**Bridge coordinate measuring machine, 500 x 700 x 500 mm**

**Who needs it**
- A rental firm that places measuring machines with small machine shops for months at a time. Operators change, parts get knocked against the machine, and each unit moves site about twice a year.
- 150 machines a year.

**What it must do**
- Measure over 500 mm across, 700 mm deep and 500 mm high, at up to 400 mm/s on each axis.
- Take parts up to 300 kg and 650 mm wide.
- Length error within 3 µm + L/250 (L in mm) to ISO 10360-2, at 18 to 22 °C.
- Arrive ready to hold parts, change styli and check its own probe.

**Limits**
- Floor space 1.2 x 1.7 m, in rooms 2.7 m high.
- At most 1,200 kg without a part.
- Moved on an ordinary pallet truck: 550 mm over the forks, 85 mm high when lowered, 200 mm when raised.
- Shop air is 6 bar, often damp and oily. Draw no more than 70 l/min of free air.

**Safety**
- The vertical axis must not drop when power or air fails.
- It must not push down on a hand or a part with more than 150 N.

**Must work with**
- Our controller cabinet, which stands apart and supplies 48, 24, 12 and 5 V DC.
- The standard indexing probe head: 20 mm shank, 7.5° steps, M8 probes.

**Cost**
- Works cost up to €32,000 with probe head, without the cabinet.

**Who makes it**
- A builder of measuring machines with its own machining, sheet metal, welding, painting and assembly. Stone, castings, extrusions, mouldings, springs, gears and electronics can be had from regular suppliers.

## Design

**What moves: the bridge or the part**

The heaviest load is a 300 kg part. If the table moved, even a small stone one of 700 x 650 x 150 mm would add about 200 kg, so the drive would push 500 kg. A bridge that moves over a fixed table weighs about 150 kg: beam 60, foot, column and leg about 54, carriage and quill about 36. The bridge moves.

The table is 1,010 x 1,440 x 180 mm and weighs 721 kg. At 250 mm thick it would gain about 280 kg and break the 1,200 kg limit.

**Guides that survive a knock**

Ball rails need no air, but their friction changes at each reversal, and that shows in the reading. Air pads have almost none. They float on 5 to 10 µm, so a burr on a metal guide would reach them. Granite chips and leaves a pit, which a pad passes over. Table, beam and quill are therefore lapped granite from a stone works.

There are 30 pads, each fed through a 0.15 mm jewel. I estimate 26 l/min for all of them. Jewels of 0.2 mm would pass (0.2/0.15)² = 1.8 times as much, about 46 l/min, and with the 31 l/min of the rising quill that breaks the 70 l/min limit.

**One guide on the right, one pad on the left**

Guiding on both sides of the table would need two side faces lapped parallel a metre apart. Instead the right edge holds the whole Y guide: a groove inside, an undercut ledge outside, and 110 mm of stone between. A cast foot wraps it. Two 80 mm pads lift the foot and one 60 mm pad carries the far leg, so the bridge stands on three points.

The belt also runs on the right, up to 0.47 m from the bridge's mass centre. At the peak of 320 N the bridge tries to turn, which loads the side pads by 320 x 0.47 / 0.46 = about 325 N. Two sprung pads press each side station with 540 N, so it stays closed. A second drive on the left would remove this load, but costs a motor and a belt.

The column is 140 x 220 x 4 mm steel tube. With X braking at 160 N it leans 10 µm (FL³/3EI over 722 mm). An aluminium tube of that size would lean 30 µm.

**A carriage that grips the beam**

The carriage is a ring of plates round the 128 x 160 mm beam. Two sprung 80 mm pads behind press four rigid 60 mm pads in front with 2,120 N. The front pads lie 32 mm above and below the beam's centre, so they hold 2,120 x 0.032 = 68 N m of pitch. The bridge's hardest acceleration gives about 20.

The quill runs in an aluminium extrusion with a 102 mm square hollow. At 420 mm a machine, that is 63 m a year. A die of our own saves milling a deep hollow from solid.

**A quill that may hit something**

A ball screw would drive the quill stiffly, but it does not give way. A 22 mm roller does. Each roller's spring gives 100 N, 84 mm from the lever's pivot, against 47 mm for the roller: 100 x 84/47 = 179 N of grip. The pivot lies below the roller, so driving down eases the grip. The roller then slips at 81 N with friction of 0.6, and at 117 N with friction of 1. Springs of 154 N would let a grippy roller push with 180 N, which is too much. The amplifier's current limit also holds the force to 130 N.

The quill with head weighs about 10 kg. A counterweight would double that on the carriage. An air cylinder in the quill's bore carries it instead: 102 N on 264 mm² is 3.9 bar. A spring-applied brake grips the cylinder's rod with 350 N when air or power fails.

**Force and speed on each axis**

- **Y:** 0.4 N m x 96/14 on a 15.9 mm radius is 172 N, or 160 N after losses. The 320 N peak gives 150 kg about 2.1 m/s².
- **X:** 0.16 N m x 10 x 0.8 on 15.9 mm is 80 N, which gives 36 kg 2.2 m/s².
- **Z:** the same torque on 11 mm is 116 N. The balanced quill needs about 20 N for 2 m/s².

At 400 mm/s the motors turn at about 1,650, 2,400 and 3,470 rpm. Their power over torque allows 2,390, 3,580 and 3,580. The X and Y motors sit in open air on 5 mm laminate insulators, which keep their heat out of the structure.

Limit switches trip 45, 21 and 20 mm before the rubber buffers. The bridge then meets its buffers at 100 mm/s with 150 x 0.1²/2 = 0.75 J.

**A stand that takes a pallet truck**

Three screws with rubber pads carry the table, so an uneven floor cannot twist it. Two more stand 1 mm clear and catch it if it tips. The lower rails are 137 mm above the floor and the feet leave 860 mm between them along the table, so the forks go in from the left and reach under both side rails.

The left support stands on an 840 mm rail of 50 x 50 x 4 tube, 70 mm forward of its middle. Take a 300 kg part centred over the front left corner of the travel, with the bridge there too. The left support then carries about 711 kg and the two right ones 475. With the left one on the middle, part and bridge would pull forward with 209 kg m and leave the rear right support (475 - 209/0.47)/2 = 15 kg. A braking bridge takes off 320 x 0.9/0.94 = 306 N, or 31 kg, so the table would tip onto its catch screws. The 70 mm bring back 711 x 0.07/0.94 = 53 kg, which makes 68. With part and bridge at the rear left, the front right support keeps 72 kg.

With the whole part above it, the left support would carry about 7.4 kN, of which the longer side of the rail takes 7,400 x 350/840 = 3,083 N. The load enters through a plate 100 mm long, and beside that plate the rail sees 3,083 x 440 / 9,500 mm³ = 143 MPa, with no help from the welded ends. S235 yields at 235 MPa.

**How the pieces are made at 150 a year**

- **Foot:** sand-cast A356. A solid block of 570 x 184 x 144 mm weighs 41 kg, and most of it would become chips.
- **Hood and foot cover:** 2 mm aluminium, cut, folded and welded. Moulds of this size would not pay.
- **Stand, column and leg:** sawn steel tube, welded. The seats of the column and leg are faced after welding.
- **Air pads:** turned 7075, hard-anodised, then lapped. The feed grooves are 0.06 mm deep at most, because deeper ones store air and make the pad hum.
- **Studs and axles:** turned alloy steel.
- **Bought:** motors, belts, cylinder, rod brake, scales, read heads and probe head.

**Air and cables**

The air unit has two filters for damp, oily air, and a check valve that keeps the pads afloat while the drives brake. Leads and the 6 mm main tube run through a chain beside the Y guide, up a duct on the column, and through a second chain behind the beam. Three sockets of different sizes on the stand prevent a wrong connection after a move.

**Assembly and service**

The order is stand, table, Y drive, foot, column and leg, beam, carriage, quill, covers, head. The foot's outer and lower pads are set through 36 mm plugged holes in the tray. The leg's stud is reached by a long socket spanner through a 28 mm hole in the beam. Bellows hold by hook-and-loop tape and come off without tools.

**Check against the brief**

Some changes are still open and hold up the release: the temperature sensors, a yielding mount for the head, and the boxed clamps and transport parts, none of which the model below has.

- **Travel:** met; the slides move 500 x 700 x 500 mm with 5 mm over at each end, and with the probe pointing down on its extension, the ruby covers the 500 mm above the table. With column and leg 70 mm shorter it would cover only about 430 mm, and about 470 mm without the 42 mm extension. The height has a price: a level probe stops 137 mm above the table, where the shorter column would let it down to 67 mm. Side faces below that need the head tilted.
- **Speed:** met by the motors' ratings, except near the ends. Past the limit switches, in the last 40, 16 and 15 mm of the measuring travel, the drives keep to 100 mm/s toward the buffer.
- **Part:** 300 kg met over the whole travel, with at most 143 MPa in the rail. Centred over the front left corner, such a part leaves 68 - 31 = 37 kg on the rear right support while the bridge brakes. Width met, with 766 mm free between leg and foot cover.
- **Accuracy:** missed at 22 °C as drawn, the rest to be tested. At 22 °C a steel part of 700 mm outgrows the stone under the scale by 700 x 2 x (11.5 - 6.5)/1,000 = 7 µm, and 5.8 are allowed. Scales and part need temperature sensors, from which the cabinet must correct. Still to be worked out are the kind of sensor that the cabinet reads and the way its leads go, since the signal socket has one contact left.
- **Ready to measure:** met for changing styli and checking the probe, with a six-port stylus rack and a 25 mm reference sphere. The fixture set supports and locates parts but can't hold them down, so a boxed set of four strap clamps with studs for the table's M8 inserts must go with each machine. It has yet to be added to the model.
- **Floor space and height:** met, about 1.08 x 1.51 m and 2.51 m high, within 1.2 x 1.7 m and 2.7 m.
- **Mass:** met on an estimate of 1,000 kg; to be weighed.
- **Pallet truck:** met; the forks fit from the left side, 550 mm between feet 860 mm apart, and the rails' 137 mm lies between the forks' 85 and 200 mm. In use the table only rests on its three pads. For each move, the two catch screws are turned up against it, to keep the pull off the left rail. Four M8 x 70 screws, set to 5 N m, then pull it down with about 3,100 N each, from tie plates on the stand's legs into steel blocks glued under the stone. The glue sees 3,100 / 2,600 mm² = 1.2 N/mm². The bridge is pushed to where its leg stands beside the M8 insert 576 mm from the table's front. A steel angle bridges the 132 mm between them, with two M6 x 20 screws in the leg and one M8 x 20 in the insert. The angle and all these screws are to come in a box with the machine, but aren't modelled yet. After the move the catch screws go back to 1 mm clear. Table, bridge and quill are strapped as well. A door lower than the machine means taking the stylus and its holder off the probe, since the ruby would meet the table 6.5 mm too soon, then lowering the quill onto its buffers, taking off hood and tower, and pushing the cylinder's rod in with the brake released.
- **Air:** 57 l/min estimated of the 70 allowed, to be tested. The filters stop droplets and oil mist but not vapour, which can condense further on. Whether the air unit needs a dryer, and one that the remaining 13 l/min can feed, must be worked out from the shops' dew point.
- **No drop:** met, 350 N against 102 N.
- **Downward push:** met for a steady push, since even a grippy roller slips at 117 N. The current limit of 130 N stands behind it. The blow of a quill that is already moving is to be tested, but a hard part will feel more than 150 N: stopping 10 kg from 400 mm/s takes 10 x 0.4²/2 = 0.8 J, or 5 mm of give at that force, even without the drive's push. The head adapter needs a mount that yields, whose force and stroke have to be worked out first.
- **Cabinet and probe head:** met for the supplies and the head. The drives, switches, read heads and head use its four voltages, and the adapter takes the 20 mm shank. Whether the cabinet can read the temperature sensors and correct from them is still to be checked.
- **Cost:** not costed. The single Y drive, steel tube column, friction roller and folded covers serve it. Before release, bought parts and our own work must be added up against the €32,000.

design.py (build123d, millimetres) builds the pieces and their assembly, and ends with product, the parts list, where each made piece names the folder of its shop programs. Its other words: bodies: what moves as one, the first standing still; joins: how the copies of a body hold; joints: a tree, each at 0 in the pose drawn; stops: copies that meet at the end of a range; couples: gears, screws, belts and cables; springs: their two ends; cables: drawn only; order: each copy with the way it comes from, and how far; show: about six seconds of the product at work; slings: cloth or cord fast to two bodies; carries: the load of its use; yearly: how many are made in a year; spec: the ratings, loads, sizes and flows of such a product; drives: what moves each axis; tools: tool points with their payload. Part 1 of 5:

FILE: design.py
"""Moving-bridge coordinate measuring machine, 500 x 700 x 500 mm, with granite guides and air bearings."""
import math
from collections import defaultdict, namedtuple
from contextlib import contextmanager

from build123d import *


Y_RANGE, X_RANGE, Z_RANGE = (-615, 95), (-385, 125), (-440, 70)
SLOW_DOWN = {"Y": 45, "X": 21, "Z": 20}  # from where a limit switch trips to the buffer; braking from 400 to 100 mm/s takes 35, 18 and 7

# ---- Table
TOP = 740
TABLE_W, TABLE_L, TABLE_H = 1010, 1440, 180
TABLE_UNDER = TOP - TABLE_H
GROOVE_X, GUIDE_X, GROOVE_DEEP = 853, 900, 50  # the groove inside the Y guide
LEDGE_X, LEDGE_H = 945, 66  # the undercut outside it
LEDGE_UNDER = TOP - LEDGE_H
CLAMP_XS, CLAMP_YS = [212 + 186 * k for k in range(4)], [176 + 400 * k for k in range(3)]
INSERTS = {8: (20, 40, 20), 6: (16, 25, 15), 4: (8, 20, 12)}  # thread: diameter, length, thread's depth
INSERT_SUNK, GLUE_GAP = 0.5, 0.2

# ---- Stand
STAND_XS, STAND_YS = (130, 880), (250, 1190)
LEFT_SUPPORT_Y = 650  # forward of the middle, for a heavy part at the front left
POST_W, POST_D, POST_Z = 60, 100, (75, 482)
TUBE_WALL, TUBE_R = 4, 8
CAP_T, LEG_PLATE_T = 12, 20
TIE_PLATE = (44, 50, CAP_T)  # takes a screw that holds the table down for a move
TIE_OUT = (POST_D + TIE_PLATE[1]) / 2
TIE_BLOCK = (60, 44, 20)  # glued under the stone, above each tie plate
RAIL, RAIL_ZS, RAIL_BACK = 50, (162, 457), 5
END_RAIL_L, SIDE_RAIL_L = STAND_XS[1] - STAND_XS[0] - POST_W, STAND_YS[1] - STAND_YS[0] - POST_D
BAY_H, BAY_Z = RAIL_ZS[1] - RAIL_ZS[0] - RAIL, sum(RAIL_ZS) / 2
PANEL_T, PANEL_BACK, PANEL_PLAY = 18, 8, 1
STRIP_W, STRIP_T, STRIP_IN = 30, 3, 50
SERVICE_L, SERVICE_T = 540, 5
SOCKETS = {"Panel socket": (110, 34, 27, 28), "Signal socket": (165, 43, 35, 37), "Pendant socket": (220, 27, 20.6, 19)}  # place, flange, screws, shell; MIL-DTL-26482 sizes 18, 24 and 12
JACK, JACK_PITCH, JACK_L = 16, 1.5, 64  # threads of feet and supports
DISC_D, DISC_T, DAMPER_T = 60, 12, 10

# ---- Air bearings
FILM = 0.01  # 0.005 to 0.01, with the load
PAD_T = {40: 13, 60: 15, 80: 17}  # the ball's centre lies in the pad's back
BALL_R, WAIST_R, NECK, WALL = 4, 3.4, 5, 15  # a stud's ball and the waist behind it; from a pad's back to the wall; the wall that holds the stud
CUP_D, CUP_H, CUP_BORE = 14, 3.8, 8.2  # the boss round a pad's ball seat
CORD, O_GROOVE = 1.5, 2  # the O-rings' cord, and the width of their grooves
KEEPER_BORE, KEEPER_Z, KEEPER_GROOVE = 7, 1.7, (0.45, 2.45)  # the O-ring that keeps a pad on its ball; heights from the ball's centre
GRIP_BORE, GRIP_ROOM = 7.5, 1.25  # the O-ring that grips in a bore, and the depth that it is squeezed to
STUD_D, STUD_L, LIFT_STUD_L, STUD_HEX = 12, 31, 53, (8, 4.5)  # lengths from the ball's centre; flats and length of the hexagon
PRELOAD_D, PRELOAD_BORE, PRELOAD_DEEP, PRELOAD_VENT = 16, 10.2, 14, 3
CARTRIDGE_HEAD = (19, 6)
PLUNGER_Z, PLUNGER_RING_Z, STACK_H = (5, 12.4), 9, 6.6
SLOT_W, SLOT_DEEP = 2, 2.5
PORT_Z, PORT_SEAT = 6, (8, 0.6)  # a spot face for the fitting's gasket
FEED_RING, FEED_DEEP = 0.35, 0.06  # vee grooves, a cross and a ring: the ring's radius over the pad's diameter, and their greatest depth; deeper ones make the pad hum
PAD_COAT = 0.06  # hard anodising; half of it grows outward
FEED_CUT = FEED_DEEP + PAD_COAT / 2 * (math.sqrt(2) - 1)  # the grooves before the coat, which fills a vee faster than it raises the face
ORIFICE, JEWEL = 0.15, (2, 3)
SPACE = {d: t + NECK for d, t in PAD_T.items()}  # from the stone to the wall

# ---- Belts: HTD 5M, 9 wide, on 20 teeth; first Y stage HTD 3M, 14 to 96 teeth
TEETH, PITCH = 20, 5
PULLEY_R, BELT_W, BELT_T = 15.35, 9, 1.7
TOOTH_W, TOOTH_DEEP = 3.1, 2.2
FLANGE_D, FLANGE_T, FACE_W, HUB_D, HUB_L, SPIGOT_D = 36, 2, 10, 24, 12, 22
IDLER_L, BELT_AT = HUB_L + 2 * FLANGE_T + FACE_W, HUB_L + FLANGE_T + FACE_W / 2
SEAT_D, SEAT_L, SEAT_STEP, SLEEVE_BORE = 15.99, 5, 14, 5.3  # N7 for bearings 688, on an M5 screw
AXLE_D, AXLE_GAP = 8.004, 2  # ground to k5; from a pulley to the plate that holds it
SHROUD, SHROUD_SCREWS = ((-27, 27), (-33, 22.5), (0, 34)), ((-16, -27), (16, -27))
PINION_TEETH, PINION_R, WHEEL_TEETH, WHEEL_R = 14, 6.3, 96, 45.45
CLAMP_L, CLAMP_H, CLAMP_T, CLAMP_HOLES = 80, 28, 5, (70, 19)
CLAMP_TEETH, CLAMP_SQUEEZE = 12, 0.2
Y_BLOCK_T, X_BLOCK_T, CLAMP_SEAT = 12, 4, 2
MOTOR_PILOT, MOTOR_PCD, MOTOR_L, MOTOR_SOCKET = 20, 32, 130, 12
ANGLE_HEAD, ANGLE_L = 42, 135  # the X motor: its square gear head, and from its shaft to its tail
INSULATOR_D, INSULATOR_T = 42, 5
MOTOR_SCREWS = MOTOR_PCD / math.sqrt(2)
BUFFER_D, BUFFER_L = 20, 30
FLAG, CAM = (50, 10, 3), (14, 12, 12)
CAM_TONGUE = (14, 2)  # length and thickness; it keeps the switch tripped until the buffer is pressed in
SENSE_GAP = 1
READER, SHIM_T, READ_GAP, TAPE_T = (36, 14, 16.5), 0.5, 0.8, 0.2

# ---- Y axis
BRIDGE_Y = 970
FOOT_L, DECK_Z = 570, (782, 800)  # the cast foot
FOOT_X, CHEEK_IN, CHEEK_OUT = (864, 1048), (883, 696), (1030, LEDGE_UNDER - SPACE[40])  # cheeks: x at the deck, z of the lower edge
DRAFT, ARCH = 1, (175, 195, 760)  # half lengths and crown of the cheeks' arches
PAD_SPAN, LIFT_X, HOLD_X = 230, 948, 988
OUTER_PAD_Z, GROOVE_PAD_Z, GROOVE_PAIR = TOP - LEDGE_H / 2, 715, 44
HOLD_BAR_X, HOLD_SCREW_X, Y_SCALE_X, Y_SWITCH = (949, 1050), 1039, 958, 270
Y_LOOP_X, Y_IDLER_Y, Y_DRIVE_Y = 985, 42, 1390
Y_MOTOR = (Y_LOOP_X, Y_DRIVE_Y + 90)  # in the open air behind the rear guard
Y_CLAMP_Y = 755  # ahead of the column, where its screws can be reached
STOP_X, STOP_BLOCK, STOP_PITCH = 976, (56, 36, 37), 26  # under the ledge
DRIVE_PLATE, DRIVE_PLATE_T = ((927, 1021), (1367, 1506)), 8
BELT_COVER_H, BELT_WINDOW, BELT_COVER_SCREWS = 24, (64, 16), (56, 12)
Y_PULLEY_Z = TOP + DRIVE_PLATE_T + AXLE_GAP
Y_BELT_Z = Y_PULLEY_Z + BELT_AT
Y_BRACKET_X, Y_BRACKET_Z = (924, 1033), (743, Y_PULLEY_Z + IDLER_L + AXLE_GAP, 788)
GUARD_X, GUARD_TOP, GUARD_T = (840, 1062), 817, 5
BRACKET_SCREWS = [(934, 765), (1003, 765), (1024, 751)]
GUARD_SCREWS = {"Front guard": [(886, 668), (886, 590), (922, 628)], "Rear guard": [(855, 660), (855, 590), (925, 625)]}
BELLOWS_X, BELLOWS_TOP, PLEATS, PLEAT_DEEP = (846, 1058), 816, 27, 18
Y_TRAY_Z, Y_TRAY_TOPS, Y_TRAY_LIP = TABLE_UNDER, (610, TOP), 10  # the bellows slide on its lip
RIB_YS, RIB_X, RIB_T, RIB_DEEP, RIB_SCREW_X = [100 + 420 * k for k in range(4)], (895, 1074), 12, 30, 920
ACCESS_D = 36  # plugged holes in the tray, for a socket spanner on the studs of the foot
SHEET, BEND_R = 2, 2
COVER_X, COVER_SEAM, COVER_L, COVER_Z = (846, 1070), 958, 584, (743, 900)
COVER_NOSE, COVER_TAIL = (190, 854), (50, 842)  # run and lower height of the two slopes
COVER_BAR, COVER_SCREW, NOSE_SCREW_Y = (30, 38), (950, 828), 769
COVER_TAB = (40, 24, 5)

# ---- Bridge
COLUMN_X, COLUMN_Y, DUCT_Y, DUCT_Z = (905, 1045), (880, 1100), 1145, 850
BASE_X, BASE_Y = (901, 1049), (850, 1175)
BASE_PIN_YS, BASE_PIN_HOLE, BASE_SLOT = (BASE_Y[0] + 14, BASE_Y[1] - 14), 6.02, (8, 6.04)  # the foot's dowels: the front one enters a hole in the base, the rear one a slot
LEG_X, LEG_Y, LEG_WALL, LEG_R = (10, 80), (882, 1057), 3, 6
SHOE_SCREW = (36, 767.5)  # from the leg's edges; height
LOCK_PITCH = 50  # threads for the angle that holds the leg for a move
BEAM_X, BEAM_Y, BEAM_Z = (10, 1043), (880, 1040), (1522, 1650)
BEAM_BOLT_YS, BEAM_BOLT_XS, LEG_ACCESS_D = (915, 1005), (50, 930, 995), 28
END_T, END_Y, END_TOP, END_SCREWS, END_NOTCH = 15, (875, 1050), 1667, (76, 88), 22
SPAR_X, SPAR_Y, SPAR = (30, 1025), 1029, (14, 10)
CAM_Y = 1013
BRACKET_W, BRACKET_D, BRACKET_Z = 70, 100, (1559, 1574, 1607)
X_TRAY_Y, X_TRAY_W, X_TRAY_H = 1121, 34, 16
X_MOTOR_X, MOTOR_BLOCK, MOTOR_BLOCK_SCREWS = 1011, ((-31, 31), (-24, 33), (0, 34)), ((-26, 0), (26, -18), (26, 26))

# ---- Carriage; u is measured along x from the quill
QUILL_X, QUILL_Y, QUILL, QUILL_BORE = 622, 829, 66, 38
QUILL_Z, ADAPTER_T = (1409, 2364), 14
QUILL_SCREWS = 45
ADAPTER_W, LEAD_IN = QUILL - 1, 1  # so that it passes the lowest pads
LEAD_SLOT = (9, 12.5)  # in the adapter, for the head's plug and lead: width, and its end from the axis
ROOM = QUILL / 2 + SPACE[40]
GUIDE = ROOM + WALL
HALF = 121  # half the width of the carriage
WING_Y = BEAM_Y[0] - SPACE[60]
HOUSING_Z, NOTCH_Z = (1474, 1894), (1518, 1805)
TIER_ZS, TWIST_PADS = (1498, 1860), ((-12, 1827), (12, 1869))
ROOF_Z, FLOOR_Z, BACK_Y = BEAM_Z[1] + SPACE[60], BEAM_Z[0] - SPACE[60], BEAM_Y[1] + SPACE[80]
WING_PADS, ROOF_PADS, BACK_PAD_U = (182, 64), (88, 925), 80
FLOOR_HALF, FORK_Y = 92, 912
X_LOOP_Y = BACK_Y + WALL + X_BLOCK_T - PULLEY_R
X_BELT_Z = BRACKET_Z[0] - AXLE_GAP - BELT_AT
X_SWITCH, Z_LANE, Z_SWITCH_ZS, Z_READER_Z = 130, -27, (1610, 1640), 1630
ROLLER_D, ROLLER_W, ROLLER_Z, PIVOT_Z, SPRING_Z = 22, 18, 1748, 1701, 1785
TYRE_W, ROLLER_GAP, TYRE_FLAT = 10, 2, 0.04  # the tyres run behind the pads' track, and the springs flatten them
BRAKE, BRAKE_SCREWS, BRAKE_LIFT = 22, 33, 0.3
ROLLER_U, PIVOT_U = (QUILL + ROLLER_D) / 2 - TYRE_FLAT, ROOM + WALL / 2
LEVER_Y, LEVER_U, LEVER_Z, LEVER_POCKET = WING_Y + 3, 69, (1690, 1796), 7
LEVER_PLAY = 0.3  # along the pivot, between a lever's milled faces and the sleeve's collar and screw
SPRING_D, SPRING_WIRE, SPRING_L, SPRING_FREE, SPRING_COILS = 11, 1.6, 28, 38, 8  # 100 N
SPRING_BLOCK, SPRING_SEATS = ((85, 115), 22, 24), (4, 8)
TOWER_D, TOWER_STUD, TOWER_SPOTS = 20, 16, [(-PIVOT_U, -PIVOT_U), (PIVOT_U, -PIVOT_U), (-30, PIVOT_U)]
CROWN_Z, CROWN_HALF = QUILL_Z[1] + CAP_T + Z_RANGE[1] + BUFFER_L, 72
BARREL_D, BARREL_L, ROD_D = 22, 570, 8
BOARD, BOARD_HOLES, BOARD_LIFT = (60, 44, 1.6), (52, 36), 8
BOARD_SOCKETS = {"controller": (-8, 14), "valve": (15, 14), "read head": (-12, -14), "low limit": (4, -14), "high limit": (15, -14)}
MANIFOLD, MANIFOLD_PORTS, GALLERY_Y, GALLERY_Z = (64, 26, 20), (-21, -6, 5, 16), -4, 8  # the inlet and the first port take the main tube
CHAIN_D, CHAIN_LIFT, CHAIN_U, CHAIN_TAB = 16, 14, -62, 24
Y_CHAIN_X, Y_CHAIN_YS, X_CHAIN_X = 1020, (760, 1010), 450
ARM_L, LEAD_U, RELEASE_U, LEAD_LIFT, GROMMET, DROP_X = 99, 15, -6, 10, 12, 120
DECK_HOLE, ROOF_HOLE, TRAY_HOLE, LEG_HOLE_Z = (1011, 832), (-14, 1049), 890, 1470  # cable ways
TRUNK_X, TRUNK_Y, TRUNK_HOLE, BAR_HOLE_X = 1012, (COLUMN_Y[1] + DUCT_Y) / 2, 20, 1031

# ---- Hood: half outline from below, and the front and back seen from the side
HOOD_FOOT, HOOD_KNEE, HOOD_HIP, HOOD_WAIST = (89, 1465), (141, 1503), 1730, (128, 1850)
HOOD_SHOULDER, HOOD_ROOF = 2473, (80, 2508)
HOOD_FRONT, HOOD_BACK, HOOD_SEAM = (730, 740), (1097, 1035), 1000
HOOD_SLOT_Y, HOOD_SLOT_Z = 860, (1518, 1654, 1666)
HOOD_MOUTH, SPACER_L, SEAM, HOOD_SCREW_YS = 40, 18, 0.5, (876, 990)
STRAP, STRAP_SCREWS, COVER_PLAY = (90, 50, 6), (70, 28), 0.5

# ---- Probe head
HEAD_W, HEAD_Z, KNUCKLE_D, KNUCKLE_Z, KNUCKLE_SLOT = 58, (1341, 1387), 54, 1317, 18
SHANK_D, PROBE_D, HEAD_SOCKET = 20, 13, (30, 1388)  # the socket at the rear: its face from the axis, and its height
MOUNT_L, EXTENSION_L, PROBE_L, MODULE_L, STYLUS_L = 28, 42, 25, 17, 30
MAGNET = (6, 3)  # in the probe's end

# ---- On the table
GRID, GRID_HOLE, EDGE_HOLE = 24, 10, (8, 9.5)
PIN_TIGHT, PIN_PLAY, PIN_ENDS, PIN_RING_Z = 0.04, 0.04, (-14, 7), -4  # pressed into a tower or a bar, and sliding in the grid
DOWEL_TIGHT = 0.02  # the reamer under size, for an m6 dowel
GRID_MOUTH, EDGE_MOUTH = (11, 60), 8.6  # countersinks: one of 60 degrees, wider than the pins' O-rings, and one of 90 that breaks the edge
LINK_L, DIAMOND_D, DIAMOND_LAND, DIAMOND_SLOPE = 14, 7.95, 1.6, 30  # the pins between the bars: their length, and the relieved head of every second one
GRID_BARS = {"Fixture plate": (314, 276, 10, 12), "Long fixture bar": (362, 564, 2, 20), "Short fixture bar": (410, 588, 2, 10)}  # corner, holes each way
TOWERS = [("Fixture plate", 1, 4), ("Fixture plate", 8, 4), ("Short fixture bar", 0, 4), ("Short fixture bar", 1, 4)]
RACK_AT, RACK_PORTS, PORT_Y, DOCK_Z = (584, 940), (-90, -60, -30, 30, 60, 90), -24, 164  # the ports lie 3 inside the measuring range
SPHERE_AT, SPHERE_D, SPHERE_Z = (584, 755), 25, 900
STEM_D, STEM_CONE = 19, (84, 118)
PENDANT_AT = (786, 640)
PENDANT_ROWS = [(0, 26, 30), (10, 35, 12), (34, 37, -3), (66, 36, 4), (100, 38, 14), (132, 52, -2), (165, 54, -3), (200, 51, 26), (216, 40, 52)]  # y, half width, underside

# ---- Sizes that follow from these
BRACKET_XS = [QUILL_X + end + s * (HALF + BUFFER_L + BRACKET_W / 2) for s, end in zip((-1, 1), X_RANGE)]
COVER_BAR_X = (COVER_X[0] + SHEET, COVER_X[1] - SHEET)
X_READER_Z = BEAM_Z[1] + SPAR[1] + TAPE_T + READ_GAP + READER[2] + SHIM_T
NOSE_UP = Vector(0, COVER_NOSE[1] - COVER_Z[1], COVER_NOSE[0]).normalized()
NOSE_SCREW = Vector(COVER_SCREW[0], NOSE_SCREW_Y, COVER_NOSE[1] - (NOSE_SCREW_Y - BRIDGE_Y + COVER_L / 2) * NOSE_UP.Y / NOSE_UP.Z)
KNEE_SLOPE = (HOOD_KNEE[1] - HOOD_FOOT[1]) / (HOOD_KNEE[0] - HOOD_FOOT[0])
KNEE_OUT = Vector(KNEE_SLOPE, 0, -1).normalized()
WING_SEAT = Vector((HOOD_FOOT[0] + HOOD_KNEE[0]) / 2, WING_Y - WALL / 2, (HOOD_FOOT[1] + HOOD_KNEE[1]) / 2) - KNEE_OUT * (SHEET + SPACER_L)

X, Y, Z = Vector(1, 0, 0), Vector(0, 1, 0), Vector(0, 0, 1)
UP = (Align.CENTER, Align.CENTER, Align.MIN)
COARSE = {2: 0.4, 3: 0.5, 4: 0.7, 5: 0.8, 6: 1, 8: 1.25, 10: 1.5}
CLEAR = {3: 3.4, 4: 4.5, 5: 5.5, 6: 6.6, 8: 9, 10: 11}
CAP_HEAD = {3: 5.5, 4: 7, 5: 8.5, 6: 10, 8: 13, 10: 16}
BUTTON_HEAD = {3: (5.7, 1.65), 4: (7.6, 2.2), 5: (9.5, 2.75), 6: (10.5, 3.3)}
NUTS = {5: (8, 4.7), 8: (13, 4), 12: (18, 6), 16: (24, 8)}  # across flats, height
WASHERS = {5: (15, 5.3, 1.2), 10: (20, 10.5, 2)}  # outside, bore, thickness

Bore = namedtuple("Bore", "at way d deep thru pitch thread seat sink ream cone", defaults=(False, 0, 0, None, 0, False, 90))
BORES = defaultdict(list)  # each piece's drilled holes, in its own coordinates; the assembly plan fills it


# ======================================================================== features

def mid(span):
    return (span[0] + span[1]) / 2


def size(span):
    return span[1] - span[0]


def about(half):
    return (-half, half)


def corners(a, b):
    return [(i * a / 2, j * b / 2) for i in (-1, 1) for j in (-1, 1)]


def on(at, z=Z, x=None):
    """The place at a point, with its z along a direction."""
    z = Vector(z)
    return Location(Plane(origin=tuple(at), x_dir=x or (Y if abs(z.X) > 0.5 else X), z_dir=z))


def slab(xs, ys, zs, r=0, mode=Mode.ADD):
    """A block between limits, with its upright edges rounded."""
    with BuildSketch(Plane.XY.offset(zs[0])) as plan:
        with Locations((mid(xs), mid(ys))):
            RectangleRounded(size(xs), size(ys), r) if r else Rectangle(size(xs), size(ys))
    extrude(plan.sketch, size(zs), dir=Z, mode=mode)


def across(axis, start):
    """The sketch plane across an axis: (y, z) across X, (x, z) across Y, (x, y) across Z."""
    return Plane.YZ.offset(start) if axis == X else Plane.XZ.offset(-start) if axis == Y else Plane.XY.offset(start)


def prism(axis, span, points, mode=Mode.ADD):
    """An outline extruded along an axis; a third figure rounds its corner."""
    with BuildSketch(across(axis, span[0])) as outline:
        Polygon(*[p[:2] for p in points], align=None)
        for a, b, r in (p for p in points if len(p) > 2):
            fillet(outline.vertices().sort_by_distance((a, b, 0))[0], r)
    extrude(outline.sketch, size(span), dir=axis, mode=mode)


def rod(d, span, at=(0, 0), axis=Z, mode=Mode.ADD):
    with BuildSketch(across(axis, span[0])) as round_face:
        with Locations(at):
            Circle(d / 2)
    extrude(round_face.sketch, size(span), dir=axis, mode=mode)


def hexagon(flats, span, mode=Mode.ADD):
    with BuildSketch(Plane.XY.offset(span[0])) as face:
        RegularPolygon(flats / 2, 6, major_radius=False)
    extrude(face.sketch, size(span), dir=Z, mode=mode)


def turned(points, mode=Mode.ADD):
    """A profile of (radius, z) revolved about z."""
    with BuildSketch(Plane.XZ) as profile:
        Polygon(*[p for p, q in zip(points, points[1:] + points[:1]) if p != q], align=None)
    revolve(profile.sketch, Axis.Z, mode=mode)


def point(d, angle=118):
    """The length of a drill's or a countersink's point."""
    return d / 2 / math.tan(math.radians(angle / 2))


def cutter(hole):
    """The room that a drilled hole takes, along +z from its mouth."""
    r, core = hole.d / 2, (hole.d - hole.pitch) / 2
    mouth = [(r, 0)]
    if hole.seat:
        mouth = [(hole.seat[0] / 2, 0), (hole.seat[0] / 2, hole.seat[1]), (r, hole.seat[1])]
    elif hole.sink:
        mouth = [(hole.sink / 2, 0), (r, point(hole.sink - hole.d, hole.cone))]
    if hole.thru:
        floor = [(r, hole.deep), (0, hole.deep)]
    else:
        floor = [(r, hole.thread), (core, hole.thread)] * bool(hole.pitch) + [(core, hole.deep), (0, hole.deep + point(2 * core))]
    with BuildPart() as room:
        turned([(0, 0), *mouth, *floor])
    return room.part


def drill(piece):
    """Cuts the holes that the assembly plan gives this piece."""
    series = defaultdict(list)
    for hole in BORES[piece]:
        series[hole._replace(at=None, way=None)].append(on(hole.at, hole.way))
    for hole, places in series.items():
        tool = cutter(hole)
        with Locations(*places):
            add(tool, mode=Mode.SUBTRACT)


def folded(axis, span, path, t=SHEET, r=BEND_R):
    """Sheet that is folded along a path and lies on its left."""
    spots = [Vector(*p) for p in path]
    ways = [(b - a).normalized() for a, b in zip(spots, spots[1:])]
    lefts = [Z.cross(w) for w in ways]
    near, far = [path[0]], [tuple(spots[0] + lefts[0] * t)[:2]]
    for p, a, b, m, n in zip(spots[1:], ways, ways[1:], lefts, lefts[1:]):
        inward = a.cross(b).Z > 0
        near.append((p.X, p.Y, r + t * inward))
        far.append((*tuple(p + (m + n) * (t / (1 + m.dot(n))))[:2], r + t * (not inward)))
    prism(axis, span, [*near, path[-1], tuple(spots[-1] + lefts[-1] * t)[:2], *far[::-1]])


def tube(w, d, wall, r, length):
    slab(about(w / 2), about(d / 2), (0, length), r)
    slab(about(w / 2 - wall), about(d / 2 - wall), (0, length), r - wall, Mode.SUBTRACT)


def grooves(count, radius, width, deep, span):
    """The round-bottomed grooves of a toothed pulley."""
    with BuildSketch(Plane.XY.offset(span[0])) as gaps:
        with PolarLocations(radius - deep + width, count):
            SlotOverall(2 * width, width)
    extrude(gaps.sketch, size(span), dir=Z, mode=Mode.SUBTRACT)


def screw_slot(end):
    slab(about(PRELOAD_D), about(SLOT_W / 2), (end - SLOT_DEEP, end), mode=Mode.SUBTRACT)


def ball_end(length, waist):
    """A ball about the origin, on a waist of that radius."""
    back = math.sqrt(BALL_R ** 2 - waist ** 2)
    with BuildSketch(Plane.XZ) as profile:
        with BuildLine():
            RadiusArc((0, -BALL_R), (waist, back), -BALL_R)
            Polyline((waist, back), (waist, length), (0, length), (0, -BALL_R))
        make_face()
    revolve(profile.sketch, Axis.Z)


def grip_groove(bore, z):
    """The groove of an O-ring that grips in a bore."""
    root, low, high = bore / 2 - GRIP_ROOM, z - O_GROOVE / 2, z + O_GROOVE / 2
    turned([(root, low), (bore / 2, low), (bore / 2, high), (root, high)], Mode.SUBTRACT)


# ======================================================================== stand

def make_stand_leg():
    with BuildPart() as leg:
        tube(POST_W, POST_D, TUBE_WALL, TUBE_R, size(POST_Z))
        drill("Stand leg")
    return leg.part


def rail(piece, length):
    with BuildPart() as bar:
        tube(RAIL, RAIL, TUBE_WALL, TUBE_R, length)
        drill(piece)
    return bar.part


def make_end_rail():
    return rail("End rail", END_RAIL_L)


def make_side_rail():
    return rail("Side rail", SIDE_RAIL_L)


def plate(piece, w, d, t, r=0):
    """A drilled rectangular plate, centred on the z axis and standing on z = 0."""
    with BuildPart() as flat:
        slab(about(w / 2), about(d / 2), (0, t), r)
        drill(piece)
    return flat.part


def make_leg_plate():
    return plate("Leg plate", POST_W, POST_D, LEG_PLATE_T, TUBE_R)


def make_tie_plate():
    return plate("Tie plate", *TIE_PLATE)


def make_tie_block():
    return plate("Tie block", *TIE_BLOCK)


def make_panel_strip():
    return plate("Panel strip", STRIP_W, BAY_H, STRIP_T)


def make_service_plate():
    return plate("Service plate", SERVICE_L, BAY_H, SERVICE_T)


def make_end_panel():
    return plate("End panel", END_RAIL_L - 2 * PANEL_PLAY, BAY_H - 2 * PANEL_PLAY, PANEL_T, 6)


def make_side_panel():
    return plate("Side panel", SIDE_RAIL_L - 2 * PANEL_PLAY, BAY_H - 2 * PANEL_PLAY, PANEL_T, 6)


def make_support_screw():
    r, rim = JACK / 2, DISC_D / 2
    with BuildPart() as screw:
        turned([(0, -JACK_L), (r - 1.2, -JACK_L), (r, 1.2 - JACK_L), (r, 0), (rim, 0), (rim, DISC_T - 1), (rim - 1, DISC_T), (0, DISC_T)])
        drill("Support screw")
    return screw.part


def make_damping_pad():
    with BuildPart() as pad:
        Cylinder(DISC_D / 2 - 1, DAMPER_T, align=UP)
    return pad.part


def make_levelling_foot():
    with BuildPart() as foot:
        turned([(0, 0), (40, 0), (40, 9), (34, 14), (16, 20), (JACK / 2, 22), (JACK / 2, 100), (0, 100)])
        hexagon(22, (22, 32))
    return foot.part


def make_air_unit():
    """Shut-off valve, check valve, 5 micron filter, coalescing filter and regulator with gauge, on one wall plate."""
    with BuildPart() as unit:
        slab(about(110), about(24), (0, 3))
        slab(about(88), about(20), (3, 48), 3)
        for x in (-22, 22):
            rod(36, (-105, -20), (x, 26), Y)
            rod(10, (-117, -105), (x, 26), Y)
        for x in (-66, 66):
            rod(30, (20, 58), (x, 26), Y)
        rod(40, (48, 62), (66, 0))
        rod(12, about(104), (0, 26), X)
        drill("Air unit")
    return unit.part


def make_pressure_switch():
    with BuildPart() as switch:
        slab(about(27), about(15), (0, 3))
        slab(about(15), about(15), (3, 34), 2)
        drill("Pressure switch")
    return switch.part


def panel_socket(piece):
    _, square, _, shell = SOCKETS[piece]
    with BuildPart() as socket:
        slab(about(square / 2), about(square / 2), (0, 3), 3)
        rod(shell, (-16, 20))
        rod(shell - 4, (8, 20), mode=Mode.SUBTRACT)
        slab(about(1.5), (shell / 2 - 4, shell / 2 - 1), (8, 20))  # key
        drill(piece)
    return socket.part


def make_panel_socket():
    return panel_socket("Panel socket")


def make_signal_socket():
    return panel_socket("Signal socket")


def make_pendant_socket():
    return panel_socket("Pendant socket")


# ======================================================================== granite, lapped by a stone works

def make_table():
    under = -TABLE_H
    with BuildPart() as table:
        slab((0, TABLE_W), (0, TABLE_L), (under, 0))
        chamfer(table.edges(), 2)
        slab((GROOVE_X, GUIDE_X), (0, TABLE_L), (-GROOVE_DEEP, 0), mode=Mode.SUBTRACT)
        slab((LEDGE_X, TABLE_W), (0, TABLE_L), (under, -LEDGE_H), mode=Mode.SUBTRACT)
        drill("Table")
    return table.part


def make_beam():
    with BuildPart() as beam:
        slab((0, size(BEAM_X)), (0, size(BEAM_Y)), (0, size(BEAM_Z)))
        chamfer(beam.edges().filter_by(Axis.X), 1)
        drill("Beam")
    return beam.part


def make_quill():
    with BuildPart() as quill:
        Box(QUILL, QUILL, size(QUILL_Z), align=UP)
        chamfer(quill.edges(), LEAD_IN)
        rod(QUILL_BORE, (0, size(QUILL_Z)), mode=Mode.SUBTRACT)
        drill("Quill")
    return quill.part


def insert(thread):
    d, length, deep = INSERTS[thread]
    r, pitch = d / 2, COARSE[thread]
    with BuildPart() as bush:
        turned([(0, 0), (r, 0), (r, 4 - length), (r - 0.8, 4 - length), (r - 0.8, 2 - length), (r, 2 - length), (r, -length), (0, -length)])  # the groove keys the adhesive
        with Locations(on((0, 0, 0), -Z)):
            add(cutter(Bore(None, None, thread, deep + 3 * pitch, pitch=pitch, thread=deep)), mode=Mode.SUBTRACT)
    return bush.part


def make_insert_m8():
    return insert(8)


def make_insert_m6():
    return insert(6)


def make_insert_m4():
    return insert(4)


# ======================================================================== air bearings

def air_pad(d, grooved=True):
    """The lapped face is z = 0. Air comes in at the rim, leaves by the orifice in the middle, and spreads along the cross to the ring.
    The ball sits in a drill's cone, and an O-ring closes behind it. At 5.8 bar the three sizes carry 260, 580 and 1000 N on 7 microns."""
    t, r, feed, cup, bore = PAD_T[d], d / 2, FEED_RING * d, CUP_D / 2, CUP_BORE / 2
    apex, top, (low, high) = t - BALL_R / math.sin(math.radians(59)), t + CUP_H, [t + z for z in KEEPER_GROOVE]
    with BuildPart() as pad:
        turned([(0, 0), (r - 0.5, 0), (r, 0.5), (r, t - 1), (r - 1, t), (cup, t), (cup, top), (bore + 0.3, top), (bore, top - 0.3), (bore, apex + point(CUP_BORE)), (0, apex)])
        if grooved:
            rod(KEEPER_BORE + 2 * CORD, (low, high), mode=Mode.SUBTRACT)
            turned([(feed - FEED_DEEP, 0), (feed + FEED_DEEP, 0), (feed, FEED_DEEP)], Mode.SUBTRACT)
            for axis in (X, Y):
                prism(axis, about(feed), [(-FEED_DEEP, 0), (FEED_DEEP, 0), (0, FEED_DEEP)], Mode.SUBTRACT)
        drill(f"Air pad {d}")
    return pad.part


def make_air_pad_40():
    return air_pad(40)


def make_air_pad_60():
    return air_pad(60)


def make_air_pad_80():
    return air_pad(80)


def make_orifice():
    r, length = JEWEL[0] / 2, JEWEL[1]
    with BuildPart() as jewel:
        turned([(ORIFICE / 2, 0), (r, 0), (r, length), (r / 2, length), (r / 2, 0.3), (ORIFICE / 2, 0.3)])
    return jewel.part


def stud(length, blank=False):
    """A socket or an open spanner turns it by its hexagon. The blank has neither that nor the waist."""
    r, (flats, long) = STUD_D / 2, STUD_HEX
    end = length - long
    with BuildPart() as screw:
        ball_end(NECK, BALL_R if blank else WAIST_R)
        turned([(0, NECK), (r - 0.8, NECK), (r, NECK + 0.8), (r, end - 0.8), (r - 0.8, end), (0, end)])
        rod(STUD_D - 1.6, (end, length)) if blank else hexagon(flats, (end, length))
    return screw.part


def make_ball_stud():
    return stud(STUD_L)


def make_lift_stud():
    return stud(LIFT_STUD_L)


def spring_bore(length):
    """The room for a plunger and its disc springs, with a vent."""
    bore, floor, vent = PRELOAD_BORE / 2, NECK + PRELOAD_DEEP, PRELOAD_VENT / 2
    turned([(0, NECK), (bore + 0.4, NECK), (bore, NECK + 0.4), (bore, floor), (vent, floor), (vent, length), (0, length)], Mode.SUBTRACT)


def make_preload_screw():
    r = PRELOAD_D / 2
    with BuildPart() as screw:
        turned([(0, NECK), (r - 0.8, NECK), (r, NECK + 0.8), (r, STUD_L - 0.8), (r - 0.8, STUD_L), (0, STUD_L)])
        spring_bore(STUD_L)
        screw_slot(STUD_L)
    return screw.part


def make_spring_cartridge(blank=False):
    """Is screwed home on the bench and never set: the stud across the guide presses its springs in."""
    r, seat, (flats, high) = PRELOAD_D / 2, NECK + WALL, CARTRIDGE_HEAD
    with BuildPart() as cartridge:
        turned([(0, NECK), (r - 0.8, NECK), (r, NECK + 0.8), (r, seat - 2), (r - 0.8, seat - 2), (r - 0.8, seat), (0, seat)])
        rod(flats + 4, (seat, seat + high)) if blank else hexagon(flats, (seat, seat + high))
        spring_bore(seat + high)
    return cartridge.part


def make_plunger(blank=False):
    """Its O-ring keeps it and the springs in their bore."""
    r, (low, high) = PRELOAD_BORE / 2 - 0.05, PLUNGER_Z
    with BuildPart() as plunger:
        ball_end(low, BALL_R if blank else WAIST_R)
        turned([(0, low), (r, low), (r, high - 0.4), (r - 0.4, high), (0, high)])
        grip_groove(PRELOAD_BORE, PLUNGER_RING_Z)
    return plunger.part


def disc_stack(layers, notch=1.6):
    """Disc springs 10 x 5.2 x 0.5, each pressed in by 0.15; drawn as one solid"""
    step = (STACK_H - 0.5) / layers
    with BuildPart() as stack:
        turned([(2.6, 0), (5, 0), *[(5 - notch * (k % 2), 0.25 + k * step) for k in range(layers + 1)], (5 - notch * (layers % 2), STACK_H), (2.6, STACK_H)])
    return stack.part


def make_disc_springs():
    """Eleven in series, 8.25 high when free: 270 N, for a pad of 40."""
    return disc_stack(11)


def make_paired_disc_springs():
    """Six nested pairs in series, 7.5 high when free: 530 N, for a pad of 60."""
    return disc_stack(6)


def make_fourfold_disc_springs():
    """Three nests of four in series on a shim of 0.3, 7.05 high when free: 1060 N, for a pad of 80."""
    return disc_stack(3, 0.4)


def banjo(body, bore):
    with BuildPart() as fitting:
        rod(5, (-4, 0))
        rod(7, (0, 8))
        rod(8, body, (0, 8), X)
        rod(4.2, bore, (0, 8), X, Mode.SUBTRACT)
        rod(2, (-4, 8), mode=Mode.SUBTRACT)
    return fitting.part


def make_tee_fitting():
    return banjo(about(9), about(9))


def make_elbow_fitting():
    return banjo((-5, 9), (-3, 9))


def make_straight_fitting():
    with BuildPart() as fitting:
        rod(5, (-4, 0))
        hexagon(8, (0, 5))
        rod(7.8, (5, 13))
        rod(4.2, (4, 13), mode=Mode.SUBTRACT)
        rod(2.5, (-4, 4), mode=Mode.SUBTRACT)
    return fitting.part


def make_main_fitting():
    with BuildPart() as fitting:
        rod(10, (-6, 0))
        hexagon(13, (0, 6))
        rod(12, (6, 20))
        rod(6.2, (5, 20), mode=Mode.SUBTRACT)
        rod(4.5, (-6, 5), mode=Mode.SUBTRACT)
    return fitting.part


def make_manifold():
    return plate("Manifold", *MANIFOLD)


# ======================================================================== drives

def spigot(z):
    """The end of a pulley, which takes its second flange."""
    return [(PULLEY_R, z), (SPIGOT_D / 2, z), (SPIGOT_D / 2, z + FLANGE_T)]


def make_pulley_flange():
    return ring(FLANGE_D, SPIGOT_D + GLUE_GAP, FLANGE_T)


def make_idler_pulley():
    """Toothed pulley on two bearings. The Y drive's large wheel sits on its hub."""
    teeth, seat, step, hub = HUB_L + FLANGE_T, SEAT_D / 2, SEAT_STEP / 2, HUB_D / 2
    with BuildPart() as pulley:
        turned([(seat + 0.3, 0), (hub - 0.5, 0), (hub, 0.5), (hub, HUB_L), (FLANGE_D / 2, HUB_L), (FLANGE_D / 2, teeth), (PULLEY_R, teeth), *spigot(teeth + FACE_W),
                (seat + 0.3, IDLER_L), (seat, IDLER_L - 0.3), (seat, IDLER_L - SEAT_L), (step, IDLER_L - SEAT_L), (step, SEAT_L), (seat, SEAT_L), (seat, 0.3)])
        grooves(TEETH, PULLEY_R, TOOTH_W, TOOTH_DEEP, (teeth, IDLER_L))
    return pulley.part


def make_x_pulley():
    with BuildPart() as pulley:
        turned([(4.3, 0), (FLANGE_D / 2, 0), (FLANGE_D / 2, FLANGE_T), (PULLEY_R, FLANGE_T), *spigot(FLANGE_T + FACE_W), (4, 2 * FLANGE_T + FACE_W), (4, 0.3)])
        grooves(TEETH, PULLEY_R, TOOTH_W, TOOTH_DEEP, (FLANGE_T, FLANGE_T + FACE_W))
        drill("X pulley")
    return pulley.part


def make_reduction_wheel():
    with BuildPart() as wheel:
        turned([(HUB_D / 2 + 0.03, 0), (WHEEL_R, 0), (WHEEL_R, 11), (40, 11), (40, 4), (18, 4), (18, 11), (HUB_D / 2 + 0.03, 11)])
        grooves(WHEEL_TEETH, WHEEL_R, 1.9, 1.2, (0, 11))
        drill("Reduction wheel")
    return wheel.part


def make_motor_pinion():
    with BuildPart() as pinion:
        turned([(3, 0), (9, 0), (9, 1), (PINION_R, 1), (PINION_R, 11), (9, 11), (9, 18), (3, 18)])
        grooves(PINION_TEETH, PINION_R, 1.9, 1.2, (1, 11))
        drill("Motor pinion")
    return pinion.part


def make_pulley_guard():
    """Covers the X idler and its nips. It stands on z = 0, and the belt leaves along x."""
    xs, ys, zs = SHROUD
    inside, run = (0, zs[1] - 2.5), PULLEY_R + BELT_T / 2
    with BuildPart() as guard:
        slab(xs, ys, zs, 4)
        tension_slot((0, 0), inside, 0, FLANGE_D + 3)
        for y in about(run):
            slab((0, xs[1]), (y - 3, y + 3), inside, mode=Mode.SUBTRACT)
        rod(11, zs, mode=Mode.SUBTRACT)  # for the key of the idler's screw
        drill("Pulley guard")
    return guard.part


def make_x_motor_plate():
    """Stands on the column and carries the motor above the pulley, which it shuts in; the belt leaves by two slots."""
    xs, ys, zs = MOTOR_BLOCK
    inside, run = (0, zs[1] - DRIVE_PLATE_T), PULLEY_R + BELT_T / 2
    with BuildPart() as block:
        slab(xs, ys, zs, 4)
        slab(about(FLANGE_D / 2 + 2), about(FLANGE_D / 2 + 2), inside, 8.5, Mode.SUBTRACT)
        for y in about(run):
            slab((xs[0], 0), (y - 3.5, y + 3.5), inside, mode=Mode.SUBTRACT)
        drill("X motor plate")
    return block.part


def make_motor_insulator():
    """Keeps a motor's heat out of what carries it. It takes the motor's pilot, and has one of its own."""
    r, pilot, top = INSULATOR_D / 2, MOTOR_PILOT / 2, INSULATOR_T + 2
    with BuildPart() as washer:
        turned([(pilot + 0.05, 0), (r, 0), (r, INSULATOR_T), (pilot, INSULATOR_T), (pilot, top - 0.4), (pilot - 0.4, top), (6, top), (6, 2.2), (pilot + 0.05, 2.2)])
        drill("Motor insulator")
    return washer.part


def make_belt_cover():
    """Shuts in the Y motor's pinion and belt behind the rear guard. The origin is on the motor's axis."""
    front, wall, (span, ears) = TABLE_L + GUARD_T + SEAM - Y_MOTOR[1], 2.5, BELT_COVER_SCREWS
    with BuildPart() as cover:
        slab(about(span / 2 + 6), (ears - 6, ears + 6), (0, STRIP_T), 4)
        for grow, mode in ((wall, Mode.ADD), (0, Mode.SUBTRACT)):
            right = [(BELT_WINDOW[0] / 2 + grow, front), (18 + grow, -6, 8), (18 + grow, 20 + grow, 3 + grow)]
            prism(Z, (0, BELT_COVER_H - wall + grow), right + [(-p[0], *p[1:]) for p in right[::-1]], mode)
        drill("Belt cover")
    return cover.part


def belt(reach, r0, r1, t):
    """A closed belt from a pulley at the origin to one at x = reach. Its teeth are left undrawn"""
    lean = math.asin((r0 - r1) / reach)
    with BuildPart() as band:
        for grow, mode in ((t, Mode.ADD), (0, Mode.SUBTRACT)):
            (a, b), (c, d) = [(x + (r + grow) * math.sin(lean), (r + grow) * math.cos(lean)) for x, r in ((0, r0), (reach, r1))]
            with BuildSketch(Plane.XY.offset(-BELT_W / 2)):
                with BuildLine():
                    ThreePointArc((a, b), (-r0 - grow, 0), (a, -b))
                    Line((a, -b), (c, -d))
                    ThreePointArc((c, -d), (reach + r1 + grow, 0), (c, d))
                    Line((c, d), (a, b))
                make_face()
            extrude(amount=BELT_W, mode=mode)
    return band.part


def make_y_belt():
    return belt(Y_DRIVE_Y - Y_IDLER_Y, PULLEY_R, PULLEY_R, BELT_T)


def make_x_belt():
    """Cut to length, so that it can be threaded through the carriage. Its ends meet in the clamp; drawn closed"""
    return belt(X_MOTOR_X - BRACKET_XS[0], PULLEY_R, PULLEY_R, BELT_T)


def make_motor_belt():
    return belt(math.dist((Y_LOOP_X, Y_DRIVE_Y), Y_MOTOR), WHEEL_R, PINION_R, 1.2)


def sleeve(collar_d, collar, d, length):
    """A dead axle that an M5 screw draws down on its collar."""
    with BuildPart() as axle:
        turned([(SLEEVE_BORE / 2, 0), (collar_d / 2, 0), (collar_d / 2, collar), (d / 2, collar), (d / 2, collar + length - 0.3), (d / 2 - 0.3, collar + length), (SLEEVE_BORE / 2, collar + length)])
    return axle.part


def make_axle_sleeve(stock=0):
    """Its collar is broad, to stand across a slot; the step above it meets the inner ring only."""
    bore, r, top, collar = SLEEVE_BORE / 2, AXLE_D / 2 + stock, AXLE_GAP + IDLER_L, AXLE_GAP - 0.5
    with BuildPart() as axle:
        turned([(bore, 0), (8, 0), (8, collar), (5.2, collar), (5.2, AXLE_GAP), (r, AXLE_GAP), (r, top - 0.3), (r - 0.3, top), (bore, top)])
    return axle.part


def make_pivot_sleeve():
    return sleeve(12, LEVER_Y - WING_Y, 7.95, WALL + LEVER_PLAY)


def make_roller_sleeve(stock=0):
    return sleeve(10.4, ROLLER_GAP, AXLE_D + 2 * stock, TYRE_W)


def ring(d, bore, width):
    with BuildPart() as race:
        rod(d, (0, width))
        rod(bore, (0, width), mode=Mode.SUBTRACT)
    return race.part


def clamp_grooves(face):
    for x in [(k - (CLAMP_TEETH - 1) / 2) * PITCH for k in range(CLAMP_TEETH)]:
        slab((x - TOOTH_W / 2, x + TOOTH_W / 2), about(CLAMP_H), (face - TOOTH_DEEP, face), mode=Mode.SUBTRACT)


def make_y_clamp_block():
    with BuildPart() as block:
        slab(about(CLAMP_L / 2), (-CLAMP_H / 2, DECK_Z[0] + CLAMP_SEAT - Y_BELT_Z), (0, Y_BLOCK_T))
        clamp_grooves(Y_BLOCK_T)
        drill("Y clamp block")
    return block.part


def make_x_clamp_block():
    with BuildPart() as block:
        slab(about(CLAMP_L / 2), about(CLAMP_H / 2), (0, X_BLOCK_T))
        clamp_grooves(X_BLOCK_T)
        drill("X clamp block")
    return block.part


def make_clamp_cap():
    with BuildPart() as cap:
        slab(about(CLAMP_L / 2), about(CLAMP_H / 2 - 1), (0, CLAMP_T))
        slab(about(CLAMP_L), about(BELT_W / 2 + 0.5), (0, BELT_T - CLAMP_SQUEEZE), mode=Mode.SUBTRACT)
        drill("Clamp cap")
    return cap.part


def motor_socket(tail, at=(0, 0), axis=Z):
    """M12, for the motor's and the encoder's cores."""
    rod(MOTOR_SOCKET, (tail - MOTOR_SOCKET, tail), at, axis)
    rod(9, (tail - MOTOR_SOCKET, tail - 4), at, axis, Mode.SUBTRACT)


def servo(piece, d):
    """The flange is z = 0; gearbox, motor and encoder lie below it."""
    r = d / 2
    with BuildPart() as motor:
        turned([(4.1, 2), (MOTOR_PILOT / 2, 2), (MOTOR_PILOT / 2, 0), (r, 0), (r, -40), (r - 1, -40), (r - 1, -42), (r, -42), (r, 22 - MOTOR_L), (r - 3, 22 - MOTOR_L), (r - 3, -MOTOR_L),
                (0, -MOTOR_L), (0, -20), (4.1, -20)])
        motor_socket(-MOTOR_L)
        drill(piece)
    return motor.part


def make_y_motor():
    return servo("Y motor", 45)


def make_gearmotor():
    return servo("Gearmotor", 40)


def make_x_motor():
    """The flange is z = 0; the motor lies along -y from its gear head."""
    half = ANGLE_HEAD / 2
    with BuildPart() as motor:
        slab(about(half), about(half), (-ANGLE_HEAD, 0), 3)
        rod(MOTOR_PILOT, (0, 2))
        rod(38, (22 - ANGLE_L, 1 - half), (0, -half), Y)
        rod(34, (-ANGLE_L, 22 - ANGLE_L), (0, -half), Y)
        motor_socket(-ANGLE_L, (0, -half), Y)
        rod(8.2, (-20, 2), mode=Mode.SUBTRACT)
        drill("X motor")
    return motor.part


def output_shaft(d, length):
    """Its last 18 mm have a flat for a set screw."""
    with BuildPart() as shaft:
        rod(8, (-20, length - 18))
        rod(d, (length - 18, length))
        slab((d / 2 - 0.5, d), about(d), (length - 18, length), mode=Mode.SUBTRACT)
    return shaft.part


def make_y_motor_shaft():
    return output_shaft(6, 33)


def make_x_motor_shaft():
    return output_shaft(8, 30)


def make_gearmotor_shaft():
    return output_shaft(8, 28)


def make_buffer():
    with BuildPart() as buffer:
        rod(BUFFER_D, (0, BUFFER_L))
        fillet(buffer.edges().sort_by(Axis.Z)[-1], 3)
        rod(5, (-8, 0))
    return buffer.part


def make_stop_block():
    return plate("Stop block", *STOP_BLOCK)


def make_read_head():
    with BuildPart() as head:
        Box(*READER, align=UP)
        chamfer(head.edges().filter_by(Axis.Z), 1.5)
        drill("Read head")
    return head.part


def make_reader_shim():
    """Its thickness is chosen to set the read head's gap."""
    return plate("Reader shim", *READER[:2], SHIM_T, 1.5)


def make_limit_switch():
    with BuildPart() as switch:
        turned([(0, 0), (3.4, 0), (3.4, 1), (4, 1), (4, 36), (3, 36), (3, 40), (0, 40)])
    return switch.part


def make_limit_flag():
    return plate("Limit flag", *FLAG)


def make_limit_cam():
    """The block is bonded to the beam. Its tongue runs on along +x, toward the end of the travel."""
    (long, wide, high), (reach, thick) = CAM, CAM_TONGUE
    with BuildPart() as cam:
        slab(about(long / 2), about(wide / 2), (0, high))
        slab((long / 2, long / 2 + reach), about(wide / 2), (high - thick, high))
    return cam.part


def make_y_scale():
    return plate("Y scale", size(Y_RANGE) + 50, 6, TAPE_T)


def make_z_scale():
    return plate("Z scale", size(Z_RANGE) + 50, 6, TAPE_T)


def make_x_scale():
    return plate("X scale", size(SPAR_X), SPAR[0], SPAR[1] + TAPE_T)


def make_junction_board():
    return plate("Junction board", *BOARD, 2)


def standoff(flats, length, thread, male):
    with BuildPart() as pillar:
        hexagon(flats, (0, length))
        rod(thread, (-male, 0))
        rod(thread, (max(length - 10, 1.5), length), mode=Mode.SUBTRACT)
    return pillar.part


def make_hood_spacer():
    return standoff(7, SPACER_L, 4, 8)


def make_board_spacer():
    return standoff(5.5, BOARD_LIFT, 3, 6)


def make_chain_bracket():
    """End link of an energy chain, with its strain relief."""
    with BuildPart() as link:
        slab(about(12), about(10), (0, CHAIN_LIFT + 10))
        slab((12, CHAIN_TAB + 8), about(10), (0, STRIP_T))
        rod(CHAIN_D + 0.5, about(12), (0, CHAIN_LIFT), X, Mode.SUBTRACT)
        drill("Chain bracket")
    return link.part


def make_cable_clamp():
    with BuildPart() as clamp:
        slab(about(3.5), about(5), (0, LEAD_LIFT + 4))
        slab((-17, -3.5), about(5), (0, STRIP_T))
        rod(4, about(5), (0, LEAD_LIFT), Y, Mode.SUBTRACT)
        drill("Cable clamp")
    return clamp.part

# ======================================================================== Y axis

def foot_casting(stock=0):
    """Sand casting that straddles the guide, with stock on its deck and under its outer cheek. The origin is the middle of the machined deck."""
    x0, top, slope = mid(FOOT_X), DECK_Z[1], math.tan(math.radians(DRAFT))
    deck, low = DECK_Z[0] - top, CHEEK_OUT[1] - top - stock
    xi, zi, xo = CHEEK_IN[0] - x0, CHEEK_IN[1] - top, CHEEK_OUT[0] - x0
    crown, toe, arch = ARCH[0], ARCH[1] + stock * (ARCH[1] - ARCH[0]) / (ARCH[2] - CHEEK_OUT[1]), ARCH[2] - top
    with BuildPart() as casting:
        with BuildSketch(Plane.XY.offset(stock)):
            RectangleRounded(size(FOOT_X) + 2 * stock * slope, FOOT_L + 2 * stock * slope, 6)
        extrude(amount=low - stock, taper=DRAFT)
        prism(Y, about(FOOT_L), [(xi, deck, 5), (xo, deck, 5), (xo + (deck - low) * slope, low), (-x0, low), (-x0, zi), (xi - (deck - zi) * slope, zi)], Mode.SUBTRACT)
        prism(X, about(x0), [(-toe, low), (-crown, arch, 25), (crown, arch, 25), (toe, low)], Mode.SUBTRACT)
    return casting.part


def make_foot():
    casting, x, y, deck = foot_casting(), Y_LOOP_X - mid(FOOT_X), Y_CLAMP_Y - BRIDGE_Y, -size(DECK_Z)
    with BuildPart() as foot:
        add(casting)
        slab((x - 5, x + 27), (y - CLAMP_L / 2 - 6, y + CLAMP_L / 2 + 6), (deck, deck + CLAMP_SEAT), 11, Mode.SUBTRACT)  # seat of the belt clamp
        drill("Foot")
    return foot.part


def make_hold_down_bar():
    return plate("Hold down bar", size(HOLD_BAR_X), FOOT_L, WALL)


def make_y_drive_plate():
    """The motor slides in its slots to tension the first belt."""
    (xs, ys), span = DRIVE_PLATE, (0, DRIVE_PLATE_T)
    x, y = Y_MOTOR[0] - mid(xs), Y_MOTOR[1] - mid(ys)
    with BuildPart() as base:
        slab(about(size(xs) / 2), about(size(ys) / 2), span, 4)
        tension_slot((x, y), span, 90, MOTOR_PILOT + 0.1, 2)
        for a, b in corners(MOTOR_SCREWS, MOTOR_SCREWS):
            tension_slot((x + a, y + b), span, 90, CLEAR[4], 2)
        drill("Y drive plate")
    return base.part


def tension_slot(at, span, angle, width=CLEAR[5], travel=8):
    with BuildSketch(Plane.XY.offset(span[0])) as slot:
        with Locations(at):
            SlotCenterToCenter(travel, width, rotation=angle)
    extrude(slot.sketch, size(span), dir=Z, mode=Mode.SUBTRACT)


def make_y_idler_bracket():
    low, under, top = [z - Y_BRACKET_Z[2] for z in Y_BRACKET_Z]
    with BuildPart() as bracket:
        prism(X, about(size(Y_BRACKET_X) / 2), [(0, low), (14, low), (14, under), (Y_IDLER_Y + 16, under), (Y_IDLER_Y + 16, top), (0, top)])
        tension_slot((Y_LOOP_X - mid(Y_BRACKET_X), Y_IDLER_Y), (under, top), 90)
        drill("Y idler bracket")
    return bracket.part


def make_front_guard():
    return plate("Front guard", size(GUARD_X), GUARD_TOP - TABLE_UNDER, GUARD_T, 2)


def make_rear_guard():
    """Its y points down. The drive plate and the motor's belt pass its window"""
    x, z, half = mid(GUARD_X), mid((TABLE_UNDER, GUARD_TOP)), BELT_WINDOW[0] / 2
    deck = TOP + DRIVE_PLATE_T
    windows = [((DRIVE_PLATE[0][0] - 1, DRIVE_PLATE[0][1] + 1), (TOP - 1, deck + 1)), ((Y_LOOP_X - half, Y_LOOP_X + half), (deck, deck + BELT_WINDOW[1]))]
    with BuildPart() as guard:
        slab(about(size(GUARD_X) / 2), about((GUARD_TOP - TABLE_UNDER) / 2), (0, GUARD_T), 2)
        for xs, zs in windows:
            slab((xs[0] - x, xs[1] - x), (z - zs[1], z - zs[0]), (0, GUARD_T), 1, Mode.SUBTRACT)
        drill("Rear guard")
    return guard.part


def y_tray_path():
    w, (inner, outer) = GUARD_X[1] - LEDGE_X, [z - Y_TRAY_Z for z in Y_TRAY_TOPS]
    return [(0, inner), (0, 0), (w, 0), (w, outer), (w - Y_TRAY_LIP, outer)]


def make_y_tray():
    with BuildPart() as tray:
        folded(Y, (1, TABLE_L - 1), y_tray_path())
        drill("Y tray")
    return tray.part


def make_tray_rib():
    """Welded round the tray and bolted under the stone: 200 N on the tray's lip move it 1 mm of the 5 that it has to the foot."""
    heel, wall, back = RIB_X[0] - LEDGE_X, GUARD_X[1] - LEDGE_X, RIB_X[1] - LEDGE_X
    top = Y_TRAY_TOPS[1] - Y_TRAY_Z - BEND_R - SHEET
    with BuildPart() as rib:
        prism(Z, (0, RIB_T), [(heel, 0), (heel, -RIB_DEEP, 5), (back, -RIB_DEEP, 20), (back, top, 8), (wall, top), (wall, 0)])
        drill("Tray rib")
    return rib.part


def bellows(length):
    """Pleated cover along y from 0, open below. It slides on the table and on the lip of the tray."""
    with BuildPart() as cover:
        for k in range(2 * PLEATS + 1):
            w, h = size(BELLOWS_X) / 2 - PLEAT_DEEP * (k % 2), BELLOWS_TOP - TOP - PLEAT_DEEP * (k % 2)
            with BuildSketch(Plane.XZ.offset(-length * k / (2 * PLEATS))):
                Polygon((-w, 0), (2 - w, 0), (2 - w, h - 2), (w - 2, h - 2), (w - 2, 0), (w, 0), (w, h), (-w, h), align=None)
        loft(ruled=True)
    return cover.part


def make_front_bellows():
    return bellows(BRIDGE_Y - COVER_L / 2)


def make_rear_bellows():
    return bellows(TABLE_L - BRIDGE_Y - COVER_L / 2)


def cover_path():
    """The foot cover seen from the side, from the back to the front, about the bridge's middle and the table's top."""
    half, (low, top) = COVER_L / 2, [z - TOP for z in COVER_Z]
    return [(half, low), (half, COVER_TAIL[1] - TOP), (half - COVER_TAIL[0], top), (COVER_NOSE[0] - half, top), (-half, COVER_NOSE[1] - TOP), (-half, low)]


def cover_top(piece, xs):
    gap, inside = 1.5, [x - COVER_SEAM for x in (BELLOWS_X[0] + PLEAT_DEEP, BELLOWS_X[1] - PLEAT_DEEP)]
    with BuildPart() as top:
        folded(X, xs, cover_path())
        slab((COLUMN_X[0] - COVER_SEAM - gap, COLUMN_X[1] - COVER_SEAM + gap), (COLUMN_Y[0] - BRIDGE_Y - gap, DUCT_Y - BRIDGE_Y + gap), (0, TOP), 5, Mode.SUBTRACT)
        slab(inside, about(COVER_L), (0, BELLOWS_TOP - PLEAT_DEEP - TOP), mode=Mode.SUBTRACT)
        drill(piece)
    return top.part


def make_left_cover_top():
    return cover_top("Left cover top", (COVER_X[0] + SHEET - COVER_SEAM, -SEAM / 2))


def make_right_cover_top():
    return cover_top("Right cover top", (SEAM / 2, COVER_X[1] - SHEET - COVER_SEAM))


def cover_side(piece):
    path = cover_path()
    with BuildPart() as side:
        prism(Z, (0, SHEET), [path[0], *[(*p, BEND_R + SHEET) for p in path[1:-1]], path[-1]])
        drill(piece)
    return side.part


def make_left_cover_side():
    return cover_side("Left cover side")


def make_right_cover_side():
    return cover_side("Right cover side")
